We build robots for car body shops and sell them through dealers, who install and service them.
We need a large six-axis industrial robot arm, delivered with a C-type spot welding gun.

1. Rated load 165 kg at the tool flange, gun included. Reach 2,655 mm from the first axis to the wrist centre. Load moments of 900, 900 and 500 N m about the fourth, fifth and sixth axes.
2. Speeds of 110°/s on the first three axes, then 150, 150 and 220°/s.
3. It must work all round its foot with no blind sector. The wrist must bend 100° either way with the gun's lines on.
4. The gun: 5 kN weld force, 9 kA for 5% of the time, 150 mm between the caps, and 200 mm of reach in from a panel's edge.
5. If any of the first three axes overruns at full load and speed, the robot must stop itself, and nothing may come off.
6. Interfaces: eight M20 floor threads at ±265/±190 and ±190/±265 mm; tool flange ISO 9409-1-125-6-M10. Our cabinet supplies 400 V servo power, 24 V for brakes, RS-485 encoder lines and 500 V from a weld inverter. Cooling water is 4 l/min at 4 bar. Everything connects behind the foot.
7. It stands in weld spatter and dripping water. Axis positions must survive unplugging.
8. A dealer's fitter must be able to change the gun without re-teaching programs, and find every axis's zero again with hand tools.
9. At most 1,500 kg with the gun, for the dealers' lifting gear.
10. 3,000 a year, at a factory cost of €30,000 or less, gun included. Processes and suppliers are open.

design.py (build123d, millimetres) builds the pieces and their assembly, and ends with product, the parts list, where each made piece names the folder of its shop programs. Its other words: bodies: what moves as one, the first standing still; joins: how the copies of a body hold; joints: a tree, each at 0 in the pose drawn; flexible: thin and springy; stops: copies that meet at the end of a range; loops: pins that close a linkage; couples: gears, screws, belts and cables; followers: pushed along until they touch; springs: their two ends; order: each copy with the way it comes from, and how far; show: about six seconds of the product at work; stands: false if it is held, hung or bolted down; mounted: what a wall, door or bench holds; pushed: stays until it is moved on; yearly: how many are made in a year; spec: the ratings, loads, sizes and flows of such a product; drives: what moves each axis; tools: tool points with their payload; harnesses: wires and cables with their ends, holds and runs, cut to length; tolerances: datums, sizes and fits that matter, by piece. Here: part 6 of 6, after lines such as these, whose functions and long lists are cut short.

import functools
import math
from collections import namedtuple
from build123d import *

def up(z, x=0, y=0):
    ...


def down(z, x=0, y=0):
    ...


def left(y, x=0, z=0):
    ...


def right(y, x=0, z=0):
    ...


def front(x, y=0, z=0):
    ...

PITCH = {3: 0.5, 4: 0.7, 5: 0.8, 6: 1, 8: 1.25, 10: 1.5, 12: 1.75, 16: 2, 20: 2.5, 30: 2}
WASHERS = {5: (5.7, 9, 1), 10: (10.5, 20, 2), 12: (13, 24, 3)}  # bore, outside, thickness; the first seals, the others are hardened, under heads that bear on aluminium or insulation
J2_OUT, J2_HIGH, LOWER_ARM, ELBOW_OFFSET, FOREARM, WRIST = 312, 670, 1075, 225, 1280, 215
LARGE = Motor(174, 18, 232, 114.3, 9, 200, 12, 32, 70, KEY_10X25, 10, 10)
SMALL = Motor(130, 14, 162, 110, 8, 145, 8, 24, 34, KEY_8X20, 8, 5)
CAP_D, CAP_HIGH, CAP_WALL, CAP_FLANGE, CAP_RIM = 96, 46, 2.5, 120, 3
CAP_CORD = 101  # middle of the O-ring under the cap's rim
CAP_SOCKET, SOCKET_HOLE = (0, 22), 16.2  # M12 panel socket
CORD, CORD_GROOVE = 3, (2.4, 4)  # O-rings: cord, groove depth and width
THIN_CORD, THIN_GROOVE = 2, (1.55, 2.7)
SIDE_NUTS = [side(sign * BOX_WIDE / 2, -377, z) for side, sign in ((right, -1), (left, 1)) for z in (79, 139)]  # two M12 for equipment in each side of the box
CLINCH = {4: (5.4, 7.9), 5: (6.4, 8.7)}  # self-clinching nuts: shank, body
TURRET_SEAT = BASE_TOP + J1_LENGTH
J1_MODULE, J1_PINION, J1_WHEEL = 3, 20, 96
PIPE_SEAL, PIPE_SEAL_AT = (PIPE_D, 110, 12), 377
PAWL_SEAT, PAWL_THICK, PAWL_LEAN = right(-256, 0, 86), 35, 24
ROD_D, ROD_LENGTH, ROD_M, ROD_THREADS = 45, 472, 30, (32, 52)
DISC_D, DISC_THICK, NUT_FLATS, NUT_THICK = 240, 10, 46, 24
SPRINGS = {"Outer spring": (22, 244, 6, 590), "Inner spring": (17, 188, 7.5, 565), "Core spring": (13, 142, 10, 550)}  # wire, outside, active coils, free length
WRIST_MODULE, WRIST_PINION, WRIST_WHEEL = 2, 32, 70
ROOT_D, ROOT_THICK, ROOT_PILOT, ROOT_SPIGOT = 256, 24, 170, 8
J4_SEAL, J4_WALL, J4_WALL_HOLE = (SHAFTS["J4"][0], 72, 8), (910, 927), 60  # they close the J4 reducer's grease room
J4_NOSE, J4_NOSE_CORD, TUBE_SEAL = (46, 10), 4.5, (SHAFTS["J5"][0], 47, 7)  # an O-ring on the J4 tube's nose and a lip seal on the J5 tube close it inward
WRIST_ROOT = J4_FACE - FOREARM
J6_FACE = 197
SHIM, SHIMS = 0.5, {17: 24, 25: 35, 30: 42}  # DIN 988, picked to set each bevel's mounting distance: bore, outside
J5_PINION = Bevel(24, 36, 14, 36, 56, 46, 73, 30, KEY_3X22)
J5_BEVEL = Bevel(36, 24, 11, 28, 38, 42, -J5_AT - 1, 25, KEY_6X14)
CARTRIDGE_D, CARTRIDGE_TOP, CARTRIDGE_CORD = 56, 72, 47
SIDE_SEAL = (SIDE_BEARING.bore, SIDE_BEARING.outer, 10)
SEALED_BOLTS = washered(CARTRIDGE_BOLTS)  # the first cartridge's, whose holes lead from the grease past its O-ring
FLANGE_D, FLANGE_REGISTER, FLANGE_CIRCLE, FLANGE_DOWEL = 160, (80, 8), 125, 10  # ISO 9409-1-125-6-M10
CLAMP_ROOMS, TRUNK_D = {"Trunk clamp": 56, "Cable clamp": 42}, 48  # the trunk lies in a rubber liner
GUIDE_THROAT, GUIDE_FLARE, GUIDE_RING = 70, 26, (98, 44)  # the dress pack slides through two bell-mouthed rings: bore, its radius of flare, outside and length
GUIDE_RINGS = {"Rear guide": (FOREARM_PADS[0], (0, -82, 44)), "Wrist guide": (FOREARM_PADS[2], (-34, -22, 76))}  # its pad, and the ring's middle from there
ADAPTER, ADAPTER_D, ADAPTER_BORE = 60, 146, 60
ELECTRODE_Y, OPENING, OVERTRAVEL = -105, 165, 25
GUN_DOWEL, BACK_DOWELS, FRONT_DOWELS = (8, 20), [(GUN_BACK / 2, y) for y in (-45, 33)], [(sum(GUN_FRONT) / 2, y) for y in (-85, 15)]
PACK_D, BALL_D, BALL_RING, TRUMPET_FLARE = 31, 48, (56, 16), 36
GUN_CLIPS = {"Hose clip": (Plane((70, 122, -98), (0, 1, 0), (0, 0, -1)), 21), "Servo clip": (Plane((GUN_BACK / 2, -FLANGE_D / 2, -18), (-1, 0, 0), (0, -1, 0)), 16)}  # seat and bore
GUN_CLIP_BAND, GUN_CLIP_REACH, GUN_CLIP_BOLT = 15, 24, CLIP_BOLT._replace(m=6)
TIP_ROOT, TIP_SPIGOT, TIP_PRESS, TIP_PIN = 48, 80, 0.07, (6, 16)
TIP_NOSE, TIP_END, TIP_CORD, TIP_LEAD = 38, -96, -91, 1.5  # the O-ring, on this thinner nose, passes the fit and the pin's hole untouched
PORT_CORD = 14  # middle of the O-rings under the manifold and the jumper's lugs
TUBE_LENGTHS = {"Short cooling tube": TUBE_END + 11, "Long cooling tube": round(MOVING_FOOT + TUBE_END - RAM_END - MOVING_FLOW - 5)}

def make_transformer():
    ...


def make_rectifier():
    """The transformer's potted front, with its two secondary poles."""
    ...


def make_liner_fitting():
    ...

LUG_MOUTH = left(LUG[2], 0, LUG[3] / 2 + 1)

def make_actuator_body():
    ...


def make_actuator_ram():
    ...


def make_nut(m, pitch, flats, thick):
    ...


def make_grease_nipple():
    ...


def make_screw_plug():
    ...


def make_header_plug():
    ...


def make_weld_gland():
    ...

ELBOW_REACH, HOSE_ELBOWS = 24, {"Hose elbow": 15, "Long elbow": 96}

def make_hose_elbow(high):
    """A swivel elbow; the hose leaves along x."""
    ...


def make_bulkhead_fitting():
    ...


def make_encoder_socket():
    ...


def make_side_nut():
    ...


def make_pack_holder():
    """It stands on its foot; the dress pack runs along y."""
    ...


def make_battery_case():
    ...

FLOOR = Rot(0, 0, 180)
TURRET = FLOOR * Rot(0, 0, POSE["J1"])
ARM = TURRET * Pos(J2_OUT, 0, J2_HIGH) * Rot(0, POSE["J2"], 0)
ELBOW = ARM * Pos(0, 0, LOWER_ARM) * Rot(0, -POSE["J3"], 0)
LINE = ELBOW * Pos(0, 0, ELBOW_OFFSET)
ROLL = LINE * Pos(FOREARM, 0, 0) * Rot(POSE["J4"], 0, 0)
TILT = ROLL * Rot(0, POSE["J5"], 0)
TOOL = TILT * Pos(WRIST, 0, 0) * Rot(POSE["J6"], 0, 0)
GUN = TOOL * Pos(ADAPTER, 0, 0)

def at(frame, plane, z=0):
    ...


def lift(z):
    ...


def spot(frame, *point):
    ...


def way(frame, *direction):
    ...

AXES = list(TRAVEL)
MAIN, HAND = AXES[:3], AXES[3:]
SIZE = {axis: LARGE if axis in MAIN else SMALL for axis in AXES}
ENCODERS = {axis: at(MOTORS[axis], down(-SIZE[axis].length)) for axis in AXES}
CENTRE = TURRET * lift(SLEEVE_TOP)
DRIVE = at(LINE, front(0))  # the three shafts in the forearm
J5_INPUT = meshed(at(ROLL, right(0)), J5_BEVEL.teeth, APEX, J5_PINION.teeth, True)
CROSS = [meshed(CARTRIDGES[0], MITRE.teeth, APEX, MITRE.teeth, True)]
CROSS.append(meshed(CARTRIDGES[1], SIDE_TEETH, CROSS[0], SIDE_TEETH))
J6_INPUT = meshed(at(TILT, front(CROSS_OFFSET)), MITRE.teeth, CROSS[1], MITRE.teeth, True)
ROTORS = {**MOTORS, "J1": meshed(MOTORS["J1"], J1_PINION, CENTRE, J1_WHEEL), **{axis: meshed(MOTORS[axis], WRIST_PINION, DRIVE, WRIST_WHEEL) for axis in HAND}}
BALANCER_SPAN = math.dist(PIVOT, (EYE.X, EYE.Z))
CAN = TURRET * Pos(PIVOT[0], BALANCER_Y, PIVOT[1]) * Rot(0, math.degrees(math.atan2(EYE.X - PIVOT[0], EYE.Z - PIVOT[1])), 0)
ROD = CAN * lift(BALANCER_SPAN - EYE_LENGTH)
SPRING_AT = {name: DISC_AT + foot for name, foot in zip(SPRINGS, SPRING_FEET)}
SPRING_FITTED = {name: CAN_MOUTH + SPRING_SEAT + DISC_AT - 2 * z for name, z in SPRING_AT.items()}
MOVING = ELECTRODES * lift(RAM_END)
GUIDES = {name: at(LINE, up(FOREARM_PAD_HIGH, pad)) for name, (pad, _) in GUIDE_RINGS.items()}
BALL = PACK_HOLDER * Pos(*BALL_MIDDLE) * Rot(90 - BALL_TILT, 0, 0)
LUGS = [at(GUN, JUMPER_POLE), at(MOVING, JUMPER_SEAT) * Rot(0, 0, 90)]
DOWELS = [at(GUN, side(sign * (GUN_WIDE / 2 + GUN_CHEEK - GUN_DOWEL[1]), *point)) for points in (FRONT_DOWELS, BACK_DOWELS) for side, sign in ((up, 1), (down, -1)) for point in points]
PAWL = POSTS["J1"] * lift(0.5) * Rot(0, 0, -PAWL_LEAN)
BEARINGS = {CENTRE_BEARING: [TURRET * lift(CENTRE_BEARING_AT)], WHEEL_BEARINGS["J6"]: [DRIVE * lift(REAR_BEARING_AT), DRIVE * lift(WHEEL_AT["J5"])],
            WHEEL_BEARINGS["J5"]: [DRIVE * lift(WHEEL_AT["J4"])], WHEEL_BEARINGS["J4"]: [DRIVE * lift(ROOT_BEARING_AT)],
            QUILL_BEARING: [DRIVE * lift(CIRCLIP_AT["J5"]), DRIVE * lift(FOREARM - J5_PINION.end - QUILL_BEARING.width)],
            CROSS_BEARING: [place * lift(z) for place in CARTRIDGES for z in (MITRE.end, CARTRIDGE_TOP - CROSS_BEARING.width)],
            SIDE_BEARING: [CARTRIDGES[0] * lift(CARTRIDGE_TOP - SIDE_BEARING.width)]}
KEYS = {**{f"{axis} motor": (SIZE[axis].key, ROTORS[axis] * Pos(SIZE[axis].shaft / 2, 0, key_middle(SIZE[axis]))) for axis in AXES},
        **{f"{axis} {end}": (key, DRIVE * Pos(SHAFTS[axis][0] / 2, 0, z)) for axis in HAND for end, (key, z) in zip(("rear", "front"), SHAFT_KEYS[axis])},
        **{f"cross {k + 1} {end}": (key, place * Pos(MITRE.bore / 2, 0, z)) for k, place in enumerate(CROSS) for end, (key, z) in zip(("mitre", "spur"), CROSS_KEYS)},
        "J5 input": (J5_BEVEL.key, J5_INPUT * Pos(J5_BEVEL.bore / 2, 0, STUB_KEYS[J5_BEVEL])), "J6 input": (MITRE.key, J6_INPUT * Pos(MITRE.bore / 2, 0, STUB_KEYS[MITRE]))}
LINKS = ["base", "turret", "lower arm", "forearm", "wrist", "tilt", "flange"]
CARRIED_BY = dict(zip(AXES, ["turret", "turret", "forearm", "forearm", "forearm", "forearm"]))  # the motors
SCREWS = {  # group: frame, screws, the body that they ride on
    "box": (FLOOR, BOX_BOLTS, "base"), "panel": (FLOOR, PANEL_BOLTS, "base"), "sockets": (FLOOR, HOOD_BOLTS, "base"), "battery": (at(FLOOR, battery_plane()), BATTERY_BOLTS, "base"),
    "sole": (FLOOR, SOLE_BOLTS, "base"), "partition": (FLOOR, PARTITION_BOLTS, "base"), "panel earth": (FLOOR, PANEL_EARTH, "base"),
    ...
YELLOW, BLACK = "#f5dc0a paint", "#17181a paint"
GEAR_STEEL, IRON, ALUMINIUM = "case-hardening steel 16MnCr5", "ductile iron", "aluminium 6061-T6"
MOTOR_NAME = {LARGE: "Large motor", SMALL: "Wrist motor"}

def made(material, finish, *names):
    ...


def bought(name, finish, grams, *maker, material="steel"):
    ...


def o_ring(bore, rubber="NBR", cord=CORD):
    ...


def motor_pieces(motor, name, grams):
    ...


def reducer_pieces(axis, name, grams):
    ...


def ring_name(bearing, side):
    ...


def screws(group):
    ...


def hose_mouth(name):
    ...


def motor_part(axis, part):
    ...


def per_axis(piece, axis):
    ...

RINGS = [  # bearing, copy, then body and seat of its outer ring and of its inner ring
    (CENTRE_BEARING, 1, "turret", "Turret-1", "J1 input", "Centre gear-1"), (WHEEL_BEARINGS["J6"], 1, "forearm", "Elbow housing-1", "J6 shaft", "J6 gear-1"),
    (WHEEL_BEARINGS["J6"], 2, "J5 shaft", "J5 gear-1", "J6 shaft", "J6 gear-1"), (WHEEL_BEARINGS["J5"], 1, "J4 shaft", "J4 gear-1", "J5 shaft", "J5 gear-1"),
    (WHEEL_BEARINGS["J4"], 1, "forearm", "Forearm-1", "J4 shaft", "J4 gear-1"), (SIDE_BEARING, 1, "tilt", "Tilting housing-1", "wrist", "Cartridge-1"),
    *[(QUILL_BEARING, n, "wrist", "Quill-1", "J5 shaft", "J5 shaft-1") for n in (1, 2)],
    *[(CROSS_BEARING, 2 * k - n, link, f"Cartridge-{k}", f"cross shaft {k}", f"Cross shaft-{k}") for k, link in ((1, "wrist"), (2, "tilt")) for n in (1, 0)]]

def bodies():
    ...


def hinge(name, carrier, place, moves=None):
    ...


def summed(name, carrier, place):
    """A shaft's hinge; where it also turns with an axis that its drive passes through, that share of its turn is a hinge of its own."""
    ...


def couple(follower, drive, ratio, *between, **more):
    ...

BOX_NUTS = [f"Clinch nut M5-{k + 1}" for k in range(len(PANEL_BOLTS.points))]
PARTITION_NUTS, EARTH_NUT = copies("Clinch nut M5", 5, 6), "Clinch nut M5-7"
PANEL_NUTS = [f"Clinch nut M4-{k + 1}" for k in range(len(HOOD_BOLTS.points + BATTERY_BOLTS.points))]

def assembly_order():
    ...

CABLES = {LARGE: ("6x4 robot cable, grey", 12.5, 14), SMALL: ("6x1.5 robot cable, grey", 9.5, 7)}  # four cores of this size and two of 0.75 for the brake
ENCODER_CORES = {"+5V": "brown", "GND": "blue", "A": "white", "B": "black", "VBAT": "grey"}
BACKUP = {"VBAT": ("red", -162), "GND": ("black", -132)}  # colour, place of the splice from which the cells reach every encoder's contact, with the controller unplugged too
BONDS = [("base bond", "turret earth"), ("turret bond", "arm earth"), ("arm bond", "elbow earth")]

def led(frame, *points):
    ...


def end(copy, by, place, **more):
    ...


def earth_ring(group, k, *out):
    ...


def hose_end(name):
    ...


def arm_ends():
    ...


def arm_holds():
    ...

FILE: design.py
def arm_runs():
    sleeved, tied, packed = (lambda *via, cover=cover: {"via": list(via), "cover": cover} for cover in ("grey sleeve", "ties", "sleeve"))
    return [
        tied("power", 270, "base"), tied("signal", 300, *led(FLOOR, (-320, -45, 100)), "base"), tied("weld", 275, "base"),
        ["flow inlet", 280, *led(FLOOR, (-350, 85, 108), (-310, 60, 106)), "base"], ["return inlet", 280, *led(FLOOR, (-350, 85, 70), (-310, 60, 80)), "base"],
        ["battery", 80, "VBAT splice"], ["VBAT splice", 32, "GND splice"], ["GND splice", 85, "signal"], ["power", 220, *led(FLOOR, (-400, -5, 65), (-335, -40, 55)), "earth"],
        ["weld", 305, *led(FLOOR, (-400, -75, 70), (-375, -150, 60), (-340, -190, 70)), "weld earth"],
        ["base", 355, *led(FLOOR, (-330, -50, 95), (-375, -120, 140), (-350, -175, 150)), "base bond"],
        ["turret", 300, *led(TURRET, (-5, 215, 438), (-52, 270, 425), (-68, 310, 385)), "turret earth"],
        ["turret", 275, *led(TURRET, (0, 85, 440), (-35, 75, 415), (-62, 125, 396), (-85, 175, 376)), "turret bond"],
        ["shoulder", 120, "arm earth"], ["arm", 120, "arm bond"], ["motors", 140, *led(ELBOW, (258, -120, 58), (248, -138, 88)), "elbow earth"],
        # Through J1 the cables lie loose and greased, with a slack turn in the base: 185 degrees on 1.2 m.
        ["base", 1200, *led(FLOOR, (-160, -25, 88), (-80, -95, 65), (25, -125, 45), (115, -65, 40), (125, 30, 40), (70, 90, 48), (10, 65, 85), (0, 10, 165), (0, -5, 250), (0, -10, 340), (5, 20, 425)), "turret"],
        sleeved("turret", 692, *led(TURRET, (45, 245, 445), (145, 305, 450), (225, 320, 540), (212, 331, 680)), "shoulder"),
        sleeved("shoulder", 770, *led(ARM, (0, 325, 305), (42, 292, 395), (62, 250, 490), (62, 248, 610), (59, 292, 710), (60, 326, 800)), "arm"),
        sleeved("arm", 665, *led(ARM, (25, 335, 1020), (60, 330, 1130), (170, 295, 1190)), "elbow"),
        sleeved("elbow", 300, *led(ELBOW, (272, 130, 122), (268, 50, 58)), "motors"),
        tied("turret", 225, *led(TURRET, (67, 215, 415)), "branch 1"),
        ["branch 1", 385, *led(TURRET, (100, 0, 450), (108, -110, 485)), "J1 power"],
        ["branch 1", 540, *led(TURRET, (90, 0, 465), (105, -80, 560), (110, -150, 720)), "J1 encoder"],
        ["branch 1", 445, *led(TURRET, (100, 0, 450), (125, -60, 520), (185, -55, 610)), "J2 power"],
        ["branch 1", 630, *led(TURRET, (105, 0, 435), (130, -90, 480), (185, -210, 590), (215, -295, 660)), "J2 encoder"],
        ["motors", 390, *led(ELBOW, (262, -130, 10), (240, -95, -50), (190, -40, -45), (130, -45, -12)), "J3 power"],
        ["motors", 400, *led(ELBOW, (235, -170, 35), (130, -275, 15)), "J3 encoder"],
        tied("motors", 195, *led(ELBOW, (250, -145, 80)), "branch 2"),
        ["branch 2", 490, *led(ELBOW, (190, -166, 310), (188, -110, 372), (188, 10, 376), (150, 72, 380)), "J4 power"],
        ["branch 2", 190, *led(ELBOW, (160, -166, 265)), "J5 power"],
        ["branch 2", 340, *led(ELBOW, (175, -175, 215), (140, -172, 175)), "J6 power"],
        ["branch 2", 590, *led(ELBOW, (140, -162, 340), (20, -80, 372), (-70, 30, 372)), "J4 encoder"],
        ["branch 2", 420, *led(ELBOW, (120, -160, 255), (-40, -160, 265)), "J5 encoder"],
        ["branch 2", 405, *led(ELBOW, (120, -160, 230), (-40, -165, 190)), "J6 encoder"],
        # The dress pack, in a black spatter sleeve, is clamped at the elbow and at the flange. It slides and turns in its two guides: the loop beside the elbow pays out what J4 and J6 wind round the wrist, and its weight draws that back.
        packed("motors", 3250, *led(ELBOW, (245, -200, 50), (150, -330, 70), (-110, -380, 130), (-210, -320, 260), (-120, -220, 370), (200, -135, 385)),
               *(spot(GUIDES[name] * Pos(*middle), x, 0, 0) for name, (_, middle) in GUIDE_RINGS.items() for x in (-30, 30)),
               *led(LINE, (1000, -5, 180), (1190, -20, 180), (1330, -15, 110), (1460, -20, -3), (1575, 70, -55)), *led(BALL, (0, 0, 150), (0, 0, 70)), "gun"),
        packed("gun", 410, *led(GUN, (-8, 96, -50), (20, 104, -120), (70, 140, -180), (112, 185, -175)), "gland"), ["gland", 175, "transformer"],
        packed("gun", 208, *led(GUN, (-6, 106, -45), (15, 130, -98)), "hose clip"),
        ["hose clip", 465, *led(GUN, (180, 160, -108), (240, 160, -20), (205, 118, 105)), "flow gun"],
        ["hose clip", 460, *led(GUN, (180, 168, -108), (236, 172, -20), (200, 142, 105)), "return gun"],
        packed("gun", 312, *led(GUN, (-12, 74, -55), (-13, 0, -86), (-13, -66, -60)), "servo clip"),
        packed("servo clip", 230, *led(GUN, (-18, -108, 65), (0, -145, 100)), "gun power"),
        packed("servo clip", 133, *led(GUN, (-14, -98, 50)), "gun encoder"),
        ["gun", 415, *led(GUN, (-10, 125, -25), (-10, 200, -10), (30, 290, -35), (90, 315, -105)), "thermostat"]]


def arm_cables():
    cables = [{"kind": "PU hose, black", "d": 10, "from": f"{line} inlet", "to": f"{line} gun"} for line in ("flow", "return")]
    cables += [{"kind": "1x25 double-insulated robot cable 1000 V, black", "d": 10.5, "from": "weld", "to": "transformer", "cores": [[net, pin, pin, colour, 40]]}
               for net, pin, colour in (("weld U", "1", "black"), ("weld V", "2", "brown"))]
    cables.append({"kind": "2x0.34 robot cable, grey", "d": 4.5, "from": "signal", "to": "thermostat", "cores": [["thermostat +", "36", "1", "brown", 0.02], ["thermostat -", "37", "4", "black", 0.02]]})
    for k, axis in enumerate([*AXES, "gun"]):
        kind, d, amps = CABLES[SIZE.get(axis, SMALL)]
        power = [("U", "black", amps), ("V", "brown", amps), ("PE", "green-yellow", 0), ("brake+", "red 0.75 mm2", 1), ("brake-", "blue 0.75 mm2", 1), ("W", "grey", amps)]
        signal = [(net, colour, 0.1) for net, colour in ENCODER_CORES.items()]
        cores = lambda lines: [[net if net in ("PE", "+5V", "GND", "VBAT") else f"{axis} {net}", str(k * len(lines) + n + 1), str(n + 1), *rest] for n, (net, *rest) in enumerate(lines)]
        cables += [{"kind": kind, "d": d, "from": "power", "to": f"{axis} power", "cores": cores(power)},
                   {"kind": "5x0.25 screened robot cable, grey", "d": 5.7, "from": "signal", "to": f"{axis} encoder", "cores": cores(signal)}]
    return cables


def backup_wires():
    for n, (net, (colour, _)) in enumerate(BACKUP.items()):
        pins = [f"signal.{k * len(ENCODER_CORES) + list(ENCODER_CORES).index(net) + 1}" for k in range(len(AXES) + 1)]
        yield from ([net, f"{net} splice.1", pin, f"0.25 mm2 {colour}", 0.1] for pin in (f"battery.{n + 1}", *pins))


def encoder_harness(axis):
    cap = ENCODERS[axis]
    return {"name": f"{axis} encoder", "after": screws(f"{axis} board")[0],
            "ends": {"board": {"board": per_axis("Encoder board", axis), "ref": "J1"}, "socket": end(per_axis("Encoder socket", axis), "lead", at(cap, down(CAP_HIGH - 10, *CAP_SOCKET)), pitch=1.6)},
            "runs": [["board", 100, *led(cap, (14, -18, 31), (28, 0, 24), (15, 20, 20)), "socket"]],
            "wires": [[net, f"board.{n + 1}", f"socket.{n + 1}", f"AWG26 {colour}", 0.1] for n, (net, colour) in enumerate((ENCODER_CORES | {"SCREEN": "green"}).items())]}


def gun_hose(name, start, stop, length, *points):
    return {"name": name, "ends": {start: hose_end(start), stop: hose_end(stop)}, "runs": [[start, length, *led(GUN, *points), stop]],
            "cables": [{"kind": "PU hose, black", "d": 10, "from": start, "to": stop}]}


def harnesses():
    lug = lambda k: end(f"Cable lug-{k + 1}", "lead", at(LUGS[k], LUG_MOUTH))
    return [{"name": "Arm", "after": screws("earth")[0], "ends": arm_ends(), "holds": arm_holds(), "runs": arm_runs(), "cables": arm_cables(),
             "wires": [*backup_wires(), ["PE", "power.46", "earth.1", "4 mm2 green-yellow"],
                       *[["PE", *pins, "25 mm2 green-yellow flex 600 V"] for pins in (("weld.3", "transformer.3"), ("weld.4", "weld earth.1"))],
                       *[["PE", f"{start}.1", f"{stop}.1", "16 mm2 green-yellow flex"] for start, stop in BONDS]]},
            {"name": "Panel earth", "after": screws("earth")[0], "ends": {"base": earth_ring("earth", 1, 0, -1, 0), "panel": earth_ring("panel earth", 0, 0, -1, 0)},
             "runs": [["base", 300, *led(FLOOR, (-340, -195, 115), (-400, -210, 150), (-440, -190, 172)), "panel"]], "wires": [["PE", "base.1", "panel.1", "6 mm2 green-yellow flex"]]},
            {"name": "Gun jumper", "ends": {"pole": lug(0), "holder": lug(1)}, "runs": [["pole", 530, *led(GUN, (222, 118, -195), (268, 35, -270), (318, -55, -175)), "holder"]],
             "cables": [{"kind": "water-cooled welding cable, copper rope in a black rubber hose", "d": 25, "from": "pole", "to": "holder", "amps": 2000}]},
            gun_hose("Arm hose", "onward", "arm flow", 146, (34, 20, 127), (60, -20, 121)),
            gun_hose("Electrode hose", "arm return", "holder flow", 365, (220, -55, 118), (245, -135, 120), (270, -172, 80)),
            *map(encoder_harness, AXES)]


def water_ways():
    """Inlet and outlet of each stretch between the hoses: transformer, fixed electrode, moving electrode, rectifier."""
    return [(hose_mouth("flow gun"), hose_mouth("onward")), (hose_mouth("arm flow"), hose_mouth("arm return")), (hose_mouth("holder flow"), at(LUGS[1], LUG_MOUTH)), (at(LUGS[0], LUG_MOUTH), hose_mouth("return gun"))]


def located(face, register, bores):
    """Bores that are placed from a flange's face and its register, at this height from that face."""
    return {"general": "ISO 2768-mK", "datums": led(face.location, (0, FLANGE_CIRCLE / 2, 0), (FLANGE_REGISTER[0] / 2, 0, register)),
            "features": [{"at": point, "size": "H7", "position": 0.03} for point in led(face.location, *bores)]}


RATIO = {"J1": 35, "J2": 193, "J3": 193, "J4": 61, "J5": 41, "J6": 41}  # of the reducers alone
# Rated is the lesser of the reducer's rating and the motor's torque times the ratio at 85 per cent. At full reach the balancer takes 5800 N m off J2.
RATING = {"J1": (3100, 7800, 110), "J2": (4900, 12000, 110), "J3": (4900, 12000, 110), "J4": (1030, 2900, 150), "J5": (1000, 2500, 150), "J6": (600, 1500, 220)}  # rated, peak N m, deg/s
REDUCER_GRAMS = {"J1": (30000, 47000, 6000, 1000), "J2": (17000, 37000, 900, 620), "J3": (17000, 37000, 900, 620),
                 "J4": (5500, 8600, 1400, 290), "J5": (3900, 7000, 600, 220), "J6": (1900, 4900, 360, 150)}  # case, carrier, input, each main bearing
WELD_UNIT = "MFDC welding transformer 500 V 90 kVA, water-cooled, with rectifier and IP65 terminal box"
BALL_UNIT = f"hinged holder with split ball sleeve and trumpet, for a dress pack {PACK_D} across, on a side foot for two M8"
SPUR_RATIO = WRIST_WHEEL / WRIST_PINION

product = {
    "name": "Six-axis industrial robot, 165 kg, with spot welding gun",
    "yearly": 3000,
    "pieces": {
        **made(IRON, BLACK, "Base"),
        **made(IRON, YELLOW, "Turret", "Lower arm", "Balancer can", "Front plate", "Elbow housing", "Wrist body", "Tilting housing"),
        **made("aluminium A356", YELLOW, "Forearm"),
        **made("aluminium A380", YELLOW, "Wrist cover"),
        **made("mild steel S235", YELLOW, "Sleeve bracket"),
        **made("steel DC01", BLACK, "Connector box", "Connector panel", "Partition", "Sole cover", "Clamp bracket"),
        **made("steel DC01", YELLOW, *CLAMP_ROOMS, "Rear cover"),
        **made(GEAR_STEEL, "ground steel", "Centre gear", "J1 pinion", "J4 pinion", "J5 pinion", "J6 pinion", "J4 gear", "J5 gear", "J6 gear", "Side gear"),
        **made(GEAR_STEEL, "steel", "Mitre gear", "J5 bevel pinion", "J5 bevel gear"),
        **made("steel C45", "ground steel", "Cable pipe", "Quill", "Cartridge", "J6 shaft"),
        **made("steel C45", "steel", "Spring disc", "Tool flange"),
        **made("steel C45", "blackened steel", "Rod eye", "Guide bush"),
        **made("alloy steel 42CrMo4", "ground steel", "J4 shaft", "J5 shaft", "Cross shaft"),
        **made("alloy steel 42CrMo4", "blackened steel", "Trunnion pin", "Stop post", "Elbow post", "Pawl post", "Stop dog"),
        **made("structural steel S355", "blackened steel", "Stop pawl"),
        **made("steel C45", YELLOW, "Centring plug"),
        **made("alloy steel 42CrMo4", YELLOW, "Rod pin"),
        **made("alloy steel 42CrMo4", "chrome", "Balancer rod"),
        **made("spring steel", "blackened steel", *SPRINGS),  # 51CrV4 bar, shot-peened and preset
        **made("rubber NBR", "black rubber", "Stop buffer", "Elbow buffer", "Wrist gasket"),
        **made("PA6-GF30", "#c8201a plastic", "Encoder cap"),
        **made("FR4", "green plastic", "Encoder board"),
        **made(ALUMINIUM, "aluminium", "Gun adapter", "Gun back", "Gun front", "Gun cheek"),
        **made(ALUMINIUM, "#1c56a8 paint", "Water manifold"),
        **made("copper", "copper", "Arm holder", "Gun arm", "Arm tip", "Electrode shank", "Moving holder"),  # CuCr1Zr (CW106C), aged to a yield of 350 MPa, the arm after bending
        **made("brass C360", "brass", "Water header", "Magnet holder"),
        **made("brass C260", "brass", *TUBE_LENGTHS),
        **made("phenolic laminate", "#6b3f22 plastic", "Insulating plate", "Insulating bush"),
        **motor_pieces(LARGE, "AC servo motor 4.5 kW, 30 N m, 4000 rpm, 400 V 14 A, with 24 V spring brake and lip seal, flange 174", (9500, 7800, 6200, 3000, 290)),
        **motor_pieces(SMALL, "AC servo motor 2.5 kW, 10 N m, 4000 rpm, 400 V 7 A, with 24 V spring brake and lip seal, flange 130", (5300, 1800, 2100, 1100, 130)),
        **{name: piece for axis in AXES for name, piece in reducer_pieces(
            axis, f"{'hollow ' * (axis in ('J1', 'J4'))}cycloidal reducer {RATING[axis][0]} N m, {RATIO[axis]}:1, with main bearings and lip seal", REDUCER_GRAMS[axis]).items()},
        **{f"{name} O-ring": o_ring(motor.pilot - 2 * CORD_GROOVE[0]) for motor, name in MOTOR_NAME.items()},
        **{ring_name(b, side): bought(f"ball bearing {b.code}, {b.bore} x {b.outer} x {b.width}", "ground steel", round((b.outer ** 2 - b.bore ** 2) * b.width / 440), material="bearing steel")
           for b in BEARINGS for side in ("outer", "inner")},
        **{f"Key {k.width}x{k.length}": bought(f"round-ended key {k.width} x {k.height} x {k.length} to DIN 6885", "ground steel", round(k.width * k.height * k.length / 140)) for k, _ in KEYS.values()},
        **{f"Screw M{b.m}x{b.length}": {"bought": f"ISO4762 M{b.m}x{b.length}", "finish": "blackened steel"} for _, b, _ in SCREWS.values()},
        **{f"Needle {part}": bought("drawn cup needle bearing HK1712, 17 x 23 x 12", "ground steel", 6, material="bearing steel") for part in ("cup", "cage")},
        "Circlip": {**bought("shaft snap ring WR 30, 2.3 x 1.5", "blackened steel", 3, material="spring steel"), "flexible": True},
        "J6 circlip": {**bought("shaft snap ring WR 17, 1.75 x 1.2", "blackened steel", 1, material="spring steel"), "flexible": True},
        **{f"Thrust {part}": bought("needle thrust bearing AXK 1730, with a race washer in graded thicknesses", "ground steel", 5, material="bearing steel") for part in ("race", "cage")},
        "Thrust washer": bought("bronze thrust washer 17 x 23 x 1.5", "bronze", 2, material="bronze"),
        **{f"Shim {bore}": bought(f"shim ring DIN 988 {bore} x {outside} x {SHIM}", "steel", round(bore / 14)) for bore, outside in SHIMS.items()},
        **{f"Washer M{m}": bought("hardened washer {} x {} x {}, 300 HV".format(*size), "blackened steel", round(size[1] ** 2 * size[2] / 225)) for m, size in WASHERS.items() if m != SEALED_BOLTS.m},
        "Washer M5": bought("bonded sealing washer {} x {} x {}, steel with an NBR lip".format(*WASHERS[SEALED_BOLTS.m]), "zinc steel", 0.3),
        "Gear washer": bought("large washer ISO 7094, 6.6 x 22 x 2", "steel", 5),
        "Pawl washer": bought("washer for pins ISO 8738, 50 x 66 x 8", "blackened steel", 91),
        "Trunnion bush": bought("wrapped composite bush 40 x 44 x 20", "bronze", 40),
        "Eye bush": bought("wrapped composite bush 40 x 44 x 40", "bronze", 80),
        "Rod bush": bought("wrapped PTFE composite bush 45 x 50 x 30", "bronze", 85),
        "Rod wiper": bought("rod wiper 45 x 55 x 7, metal-cased", "black rubber", 16, material="rubber NBR"),
        "Needle seal": bought("sealing ring G 17 x 23 x 3 for drawn cup bearings", "black rubber", 1.3, material="rubber NBR"),
        "Rod nut": bought("self-locking hexagon nut M30x2", "zinc steel", 220, make_nut, ROD_M, PITCH[ROD_M], NUT_FLATS, NUT_THICK),
        "Lock nut": bought("hex lock nut M16x1.5, 19 across flats, 2.8 high", "nickel", 3, make_nut, 16, 1.5, 19, 2.8, material="brass"),
        **{name: bought("rotary shaft seal {} x {} x {}, type A, nbr".format(*size), "black rubber", grams, material="rubber NBR")
           for name, size, grams in (("Pipe seal", PIPE_SEAL, 83), ("J4 seal", J4_SEAL, 37), ("Tube seal", TUBE_SEAL, 15), ("Side seal", SIDE_SEAL, 62))},
        "Box seal": bought("self-adhesive rubber angle profile 6 x 9, 780 long", "black rubber", 36, material="rubber EPDM"),
        "Partition seal": bought("self-adhesive rubber edge channel for 2.5 mm sheet, 470 long", "black rubber", 28, material="rubber EPDM"),
        "Pipe bush": bought("push-in edge bush for a cable pipe of 80 bore", "black plastic", 12, material="PA6"),
        "Trunk liner": bought("split rubber clamp insert, 56 square, bore 48", "black rubber", 58, material="rubber NBR"),
        "Grease nipple": bought("cone-headed grease nipple M10x1", "zinc steel", 6, make_grease_nipple),
        "Grease plug": bought("screw plug DIN908 M10x1 with bonded seal", "blackened steel", 7, make_screw_plug),
        "Encoder magnet": bought("encoder magnet 6 x 3, NdFeB N35SH, diametrically magnetised", "nickel", 0.6),
        "Encoder socket": bought("panel plug M12, A-coded, 5 pins and a screen lead, M16x1.5 with seal, IP67, 60 V, 4 A", "nickel", 20, make_encoder_socket, material="brass"),
        "Power socket": bought("heavy-duty bulkhead connector, size 24 B, 46 pins, 500 V, 16 A", "aluminium", 380, material="aluminium"),
        "Signal socket": bought("heavy-duty bulkhead connector, size 10 B, 42 pins, 250 V, 10 A", "aluminium", 240, material="aluminium"),
        "Weld socket": bought("heavy-duty modular bulkhead connector, size 10 B, 2 poles and 2 earth terminals, 690 V, 100 A", "aluminium", 300, material="aluminium"),
        **{f"Clinch nut M{m}": {"bought": f"CLINCH M{m}"} for m in CLINCH},
        "Equipment nut": bought("closed-end self-clinching nut M12, 24 long", "zinc steel", 42, make_side_nut),
        "Bulkhead fitting": bought("bulkhead push-in fitting M16x1.5 for 10 mm hose", "nickel", 45, make_bulkhead_fitting, material="brass"),
        **{name: bought(f"push-in swivel elbow M10x1 for 10 mm hose, {high} high", "brass", 35 + high, make_hose_elbow, high, material="brass") for name, high in HOSE_ELBOWS.items()},
        "Water O-ring": o_ring(PORT_CORD - CORD, "EPDM"),
        "Tip O-ring": o_ring(TIP_NOSE - 2 * CORD_GROOVE[0], "EPDM"),
        "Sump O-ring": o_ring(PORT_CORD - CORD),
        "Encoder O-ring": o_ring(CAP_CORD - THIN_CORD, cord=THIN_CORD),
        "Tube O-ring": o_ring(J4_NOSE[0] - 2 * THIN_GROOVE[0], cord=THIN_CORD),
        "Cartridge O-ring": o_ring(CARTRIDGE_D - 2 * CORD_GROOVE[0]),
        "Arm liner": {**bought("PTFE hose 8 x 6, 1010 long", "white plastic", 48, material="PTFE"), "flexible": True},
        "Liner fitting": bought("push-in fitting M8x1 for 8 mm hose, with hexagon socket", "nickel", 10, make_liner_fitting, material="brass"),
        "Liner insert": bought("flanged hose insert for a bore of 6", "brass", 2, material="brass"),
        "Header plug": bought("screw plug DIN908 M16x1.5 with bonded seal", "brass", 22, make_header_plug, material="brass"),
        "Weld gland": bought("cable gland M32x1.5, IP68, with strain relief and a three-hole insert", "nickel", 95, make_weld_gland, material="brass"),
        "Gearbox O-ring": o_ring(ROOT_PILOT),
        "Battery case": bought("battery case with lid, 1 A fuse and four D cells, 6 V, leads", "black plastic", 120, make_battery_case, material="ABS"),
        "Battery lid": bought("battery case with lid, 1 A fuse and four D cells, 6 V, leads", "black plastic", 40, material="ABS"),
        "Backup cell": bought("battery case with lid, 1 A fuse and four D cells, 6 V, leads", "nickel", 140),
        "Pack holder": bought(BALL_UNIT, "aluminium", 70, make_pack_holder, material="aluminium"),
        "Ball sleeve": bought(BALL_UNIT, "black plastic", 55, material="PA6"),
        **{name: bought(f"hinged, bell-mouthed guide ring for a dress pack, bore {GUIDE_THROAT}, on {foot} foot for two M10", "black plastic", 300, material="PA6") for name, foot in zip(GUIDES, ("a side", "an upright"))},
        "Thermostat socket": bought("panel socket M12, A-coded, 5 pins, M16x1.5 with seal, IP67, wired to the transformer's thermal switch", "nickel", 20, make_encoder_socket, material="brass"),
        **{name: bought(f"P-clip {bore} mm, band {GUN_CLIP_BAND} wide, rubber-lined steel, M6", "zinc steel", 20) for name, (_, bore) in GUN_CLIPS.items()},
        "Branch clip": bought("P-clip 25 mm, band 25 wide, rubber-lined steel, M10", "zinc steel", 55),
        "Cable lug": bought("terminal of a water-cooled welding jumper, 150 mm2, 3500 A at 4 l/min, ported through its face", "copper", 390, material="copper"),
        "Pole link": bought("laminated copper link 56 x 12, 670 mm2, press-welded and silvered ends", "nickel", 720, material="copper"),
        "Clamp nut": {"bought": "ISO4032 M6"},
        **{name: bought("dowel pin {} x {} with a puller thread, to ISO 8735".format(*size), "ground steel", grams) for name, size, grams in (("Tip pin", TIP_PIN, 3), ("Gun dowel", GUN_DOWEL, 6))},
        "Tool dowel": {"bought": "ISO2338 10x20"},
        "Transformer": bought(WELD_UNIT, "#c9cbc8 paint", 16700, make_transformer),
        "Terminal lid": bought(WELD_UNIT, "#c9cbc8 paint", 220, material="aluminium"),
        "Terminal block": bought(WELD_UNIT, "grey plastic", 80, material="PA6"),
        "Rectifier": bought(WELD_UNIT, "#9c2214 plastic", 3000, make_rectifier, material="copper"),
        "Gun actuator": bought(f"servo roller screw actuator 6 kN, stroke {OPENING + OVERTRAVEL}, 400 V 5 A, with brake, encoder and insulated ram", "#5a5c60 paint", 8000, make_actuator_body),
        "Gun ram": bought(f"servo roller screw actuator 6 kN, stroke {OPENING + OVERTRAVEL}, 400 V 5 A, with brake, encoder and insulated ram", "chrome", 1500, make_actuator_ram),
        "Electrode cap": bought("electrode cap ISO 5821 F 16 x 20", "copper", 25, material="copper")},
    "bodies": bodies(),
    "joins": [
        *[[f"{ring_name(bearing, side)}-{n}", seat, how] for bearing, n, _, outer, _, inner in RINGS for side, seat, how in (("outer", outer, "glue"), ("inner", inner, "press"))],
        *[[a, b, "press"] for a, b in (
            ("Pipe seal-1", "Turret-1"), ("Pipe bush-1", "Cable pipe-1"), ("Trunnion bush-1", "Balancer can-1"), ("Trunnion bush-2", "Balancer can-1"), ("Eye bush-1", "Rod eye-1"), ("Needle cup-1", "J5 shaft-1"), ("Needle cup-2", "J5 shaft-1"),
            ("J5 bevel pinion-1", "J5 shaft-1"), ("J5 bevel gear-1", "J5 reducer input-1"), ("Mitre gear-1", "J6 shaft-1"), ("Mitre gear-2", "Cross shaft-1"), ("Mitre gear-3", "Cross shaft-2"),
            ("Mitre gear-4", "J6 reducer input-1"), ("Tool dowel-1", "Tool flange-1"), ("Tool dowel-2", "Gun adapter-1"), ("J4 seal-1", "Forearm-1"), ("Side seal-1", "Tilting housing-1"),
            ("Stop post-1", "Lower arm-1"), ("Elbow post-1", "Elbow housing-1"), ("Pawl post-1", "Base-1"), ("Stop dog-1", "Turret-1"),
            ("Arm tip-1", "Gun arm-1"), ("Tip pin-1", "Gun arm-1"), ("Arm liner-1", "Liner fitting-1"), ("Arm liner-1", "Water header-1"), ("Liner insert-1", "Arm liner-1"),
            ("Rod bush-1", "Guide bush-1"), ("Rod bush-2", "Guide bush-1"), ("Rod wiper-1", "Guide bush-1"), ("Tube seal-1", "J4 reducer input-1"), ("Needle seal-1", "J5 shaft-1"),
            *((f"Equipment nut-{k + 1}", "Connector box-1") for k in range(len(SIDE_NUTS))),
            *((f"Gun dowel-{k + 1}", "Gun front-1" if k < 4 else "Gun back-1") for k in range(len(DOWELS))),
            ("Short cooling tube-1", "Arm tip-1"), ("Long cooling tube-1", "Moving holder-1"),
            ("Electrode shank-1", "Arm tip-1"), ("Electrode cap-1", "Electrode shank-1"), ("Electrode shank-2", "Moving holder-1"), ("Electrode cap-2", "Electrode shank-2"))],  # these four are self-holding 1:10 tapers
        *[[nut, sheet, "press"] for nuts, sheet in ((BOX_NUTS, "Connector box-1"), ([*PANEL_NUTS, EARTH_NUT], "Connector panel-1"), (PARTITION_NUTS, "Partition-1")) for nut in nuts],
        *[[per_axis("Magnet holder", axis), other, "glue"] for axis in AXES for other in (per_axis("Encoder magnet", axis), motor_part(axis, "rotor"))],
        *[[seal, sheet, "glue"] for seal, sheet in (("Box seal-1", "Connector box-1"), ("Box seal-2", "Connector box-1"), ("Partition seal-1", "Partition-1"))],
        ["Gun arm-1", "Arm holder-1", "clamp"]],
    "joints": [
        *[hinge(axis, LINKS[k], place, LINKS[k + 1]) for k, (axis, place) in enumerate(zip(AXES, (FLOOR * lift(TURRET_SEAT), at(ARM, left(0)), at(ELBOW, right(0)), at(ROLL, front(WRIST_ROOT)), at(TILT, left(0)), at(TOOL, front(0)))))],
        {"name": "gun", "type": "slide", "on": "flange", "moves": "electrode", "at": spot(MOVING), "axis": way(MOVING), "range": [0, OPENING]},
        {**hinge("J1 stop", "base", PAWL), "range": [0, 2 * PAWL_LEAN]},
        {**hinge("balancer", "turret", at(CAN, left(0))), "range": [-35, 12]},
        {"name": "balancer rod", "type": "slide", "on": "balancer", "moves": "balancer rod", "at": spot(ROD), "axis": way(ROD), "range": [-24, 203]},
        hinge("J1 input", "turret", CENTRE), hinge("J4 shaft", "forearm", DRIVE), hinge("J5 shaft", "wrist", DRIVE), *summed("J6 shaft", "wrist", DRIVE),
        hinge("J5 input", "wrist", J5_INPUT), hinge("J6 input", "tilt", J6_INPUT), hinge("cross shaft 1", "tilt", CROSS[0]), hinge("cross shaft 2", "tilt", CROSS[1]),
        *[share for axis in AXES for share in summed(f"{axis} rotor", CARRIED_BY[axis], ROTORS[axis])]],
    "stops": [{"joint": "gun", "at": OPENING, "between": ["Electrode cap-2", "Electrode cap-1"]},  # the caps end the free travel, with OVERTRAVEL left in the actuator
              *({"joint": "J1 stop", "at": angle, "between": ["Stop pawl-1", "Base-1"]} for angle in (0, 2 * PAWL_LEAN))],
    "followers": [{"joint": "J1 stop", "between": ["Stop pawl-1", "Stop dog-1"], "pushed": True}],
    "loops": [{"between": ["balancer rod", "lower arm"], "at": spot(CAN, 0, 0, BALANCER_SPAN), "axis": way(CAN, 0, 1, 0)}],
    "couples": [
        *[couple(follower, axis, RATIO[axis], f"{axis} reducer input-1", f"{axis} reducer carrier-1", unit=True)
          for axis, follower in zip(AXES, ("J1 input", "J2 rotor", "J3 rotor", "J4 shaft", "J5 input", "J6 input"))],
        couple("J1 rotor", "J1 input", J1_WHEEL / J1_PINION, "J1 pinion-1", "Centre gear-1"),
        couple("J5 shaft", "J5 input", J5_BEVEL.teeth / J5_PINION.teeth, "J5 bevel pinion-1", "J5 bevel gear-1"),
        couple("cross shaft 2", "J6 input", -1, "Mitre gear-3", "Mitre gear-4"),
        couple("cross shaft 1", "cross shaft 2", -1, "Side gear-1", "Side gear-2"),
        couple("J6 shaft", "cross shaft 1", 1, "Mitre gear-1", "Mitre gear-2"),
        *[couple(f"{axis} rotor", f"{axis} shaft", -SPUR_RATIO, f"{axis} pinion-1", f"{axis} gear-1") for axis in HAND],
        couple("J6 shaft with J5", "J5", 1, "Mitre gear-1", "Mitre gear-2"),
        couple("J6 rotor with J5", "J6 shaft with J5", -SPUR_RATIO, "J6 pinion-1", "J6 gear-1"),
        *[couple(f"{axis} rotor with J4", "J4", -SPUR_RATIO, f"{axis} pinion-1", f"{axis} gear-1") for axis in HAND[1:]]],
    "springs": [{"copy": f"{name}-1", "from": ["balancer rod", spot(CAN, 0, 0, z)], "to": ["balancer", spot(CAN, 0, 0, z + SPRING_FITTED[name])]} for name, z in SPRING_AT.items()],
    "drives": [
        *[{"joint": axis, "by": [motor_part(axis, "stator"), motor_part(axis, "rotor")], "rated": rated, "peak": peak, "speed": speed, "brake": True,
           **({"with": AXES[AXES.index(axis) - 1]} if axis in HAND[1:] else {})} for axis, (rated, peak, speed) in RATING.items()],  # J6's motor turns with J4 as well as J5
        {"joint": "gun", "by": ["Gun actuator-1", "Gun ram-1"], "rated": 3000, "peak": 6000, "speed": 300, "brake": True}],
    "tools": [{"on": "Tool flange-1", "at": spot(TOOL), "payload_kg": 165}],  # the rating at the flange, of which the gun takes up a part
    "order": assembly_order(),
    "harnesses": harnesses(),
    "show": [
        {"move": {"J1": -35, "J2": 35, "J3": 20, "J4": -58, "J5": -20, "J6": 40}, "seconds": 1.5},
        {"move": {"gun": OPENING}, "seconds": 0.6}, {"move": {"gun": 40}, "seconds": 0.4},
        {"move": {"J1": 30, "J2": 40, "J3": 38, "J4": -85, "J5": -30, "J6": -45}, "seconds": 1.3},
        {"move": {"gun": OPENING}, "seconds": 0.5}, {"move": {"gun": 0}, "seconds": 0.6},
        {"move": {axis: 0 for axis in AXES}, "seconds": 1.4}],
    "tolerances": {"together": [["Gun cheek", "Gun front"], ["Gun cheek", "Gun back"]],  # the cheeks' dowel holes are reamed with the frame screwed up
                   "Tool flange": located(up(WRIST - J6_FACE), -3, [(0, -FLANGE_CIRCLE / 2, -5)]),
                   "Gun adapter": located(up(0), -3, [(0, -FLANGE_CIRCLE / 2, z) for z in (5, ADAPTER - 5)] + [(FLANGE_REGISTER[0] / 2, 0, ADAPTER - 4)]),
                   "Gun back": located(front(0), -3, [(0, -FLANGE_CIRCLE / 2, 5)])},
    "stands": False, "mounted": ["Base-1"],
    "spec": {"grams": 1170000 + 75000,
             "mates": [["Tool flange-1", f"PCD {FLANGE_CIRCLE}"]],
             "flows": [{"of": "water", "bar": 4, "in": spot(inlet, 0, 0, -2), "out": spot(outlet, 0, 0, -2)} for inlet, outlet in water_ways()]},
}
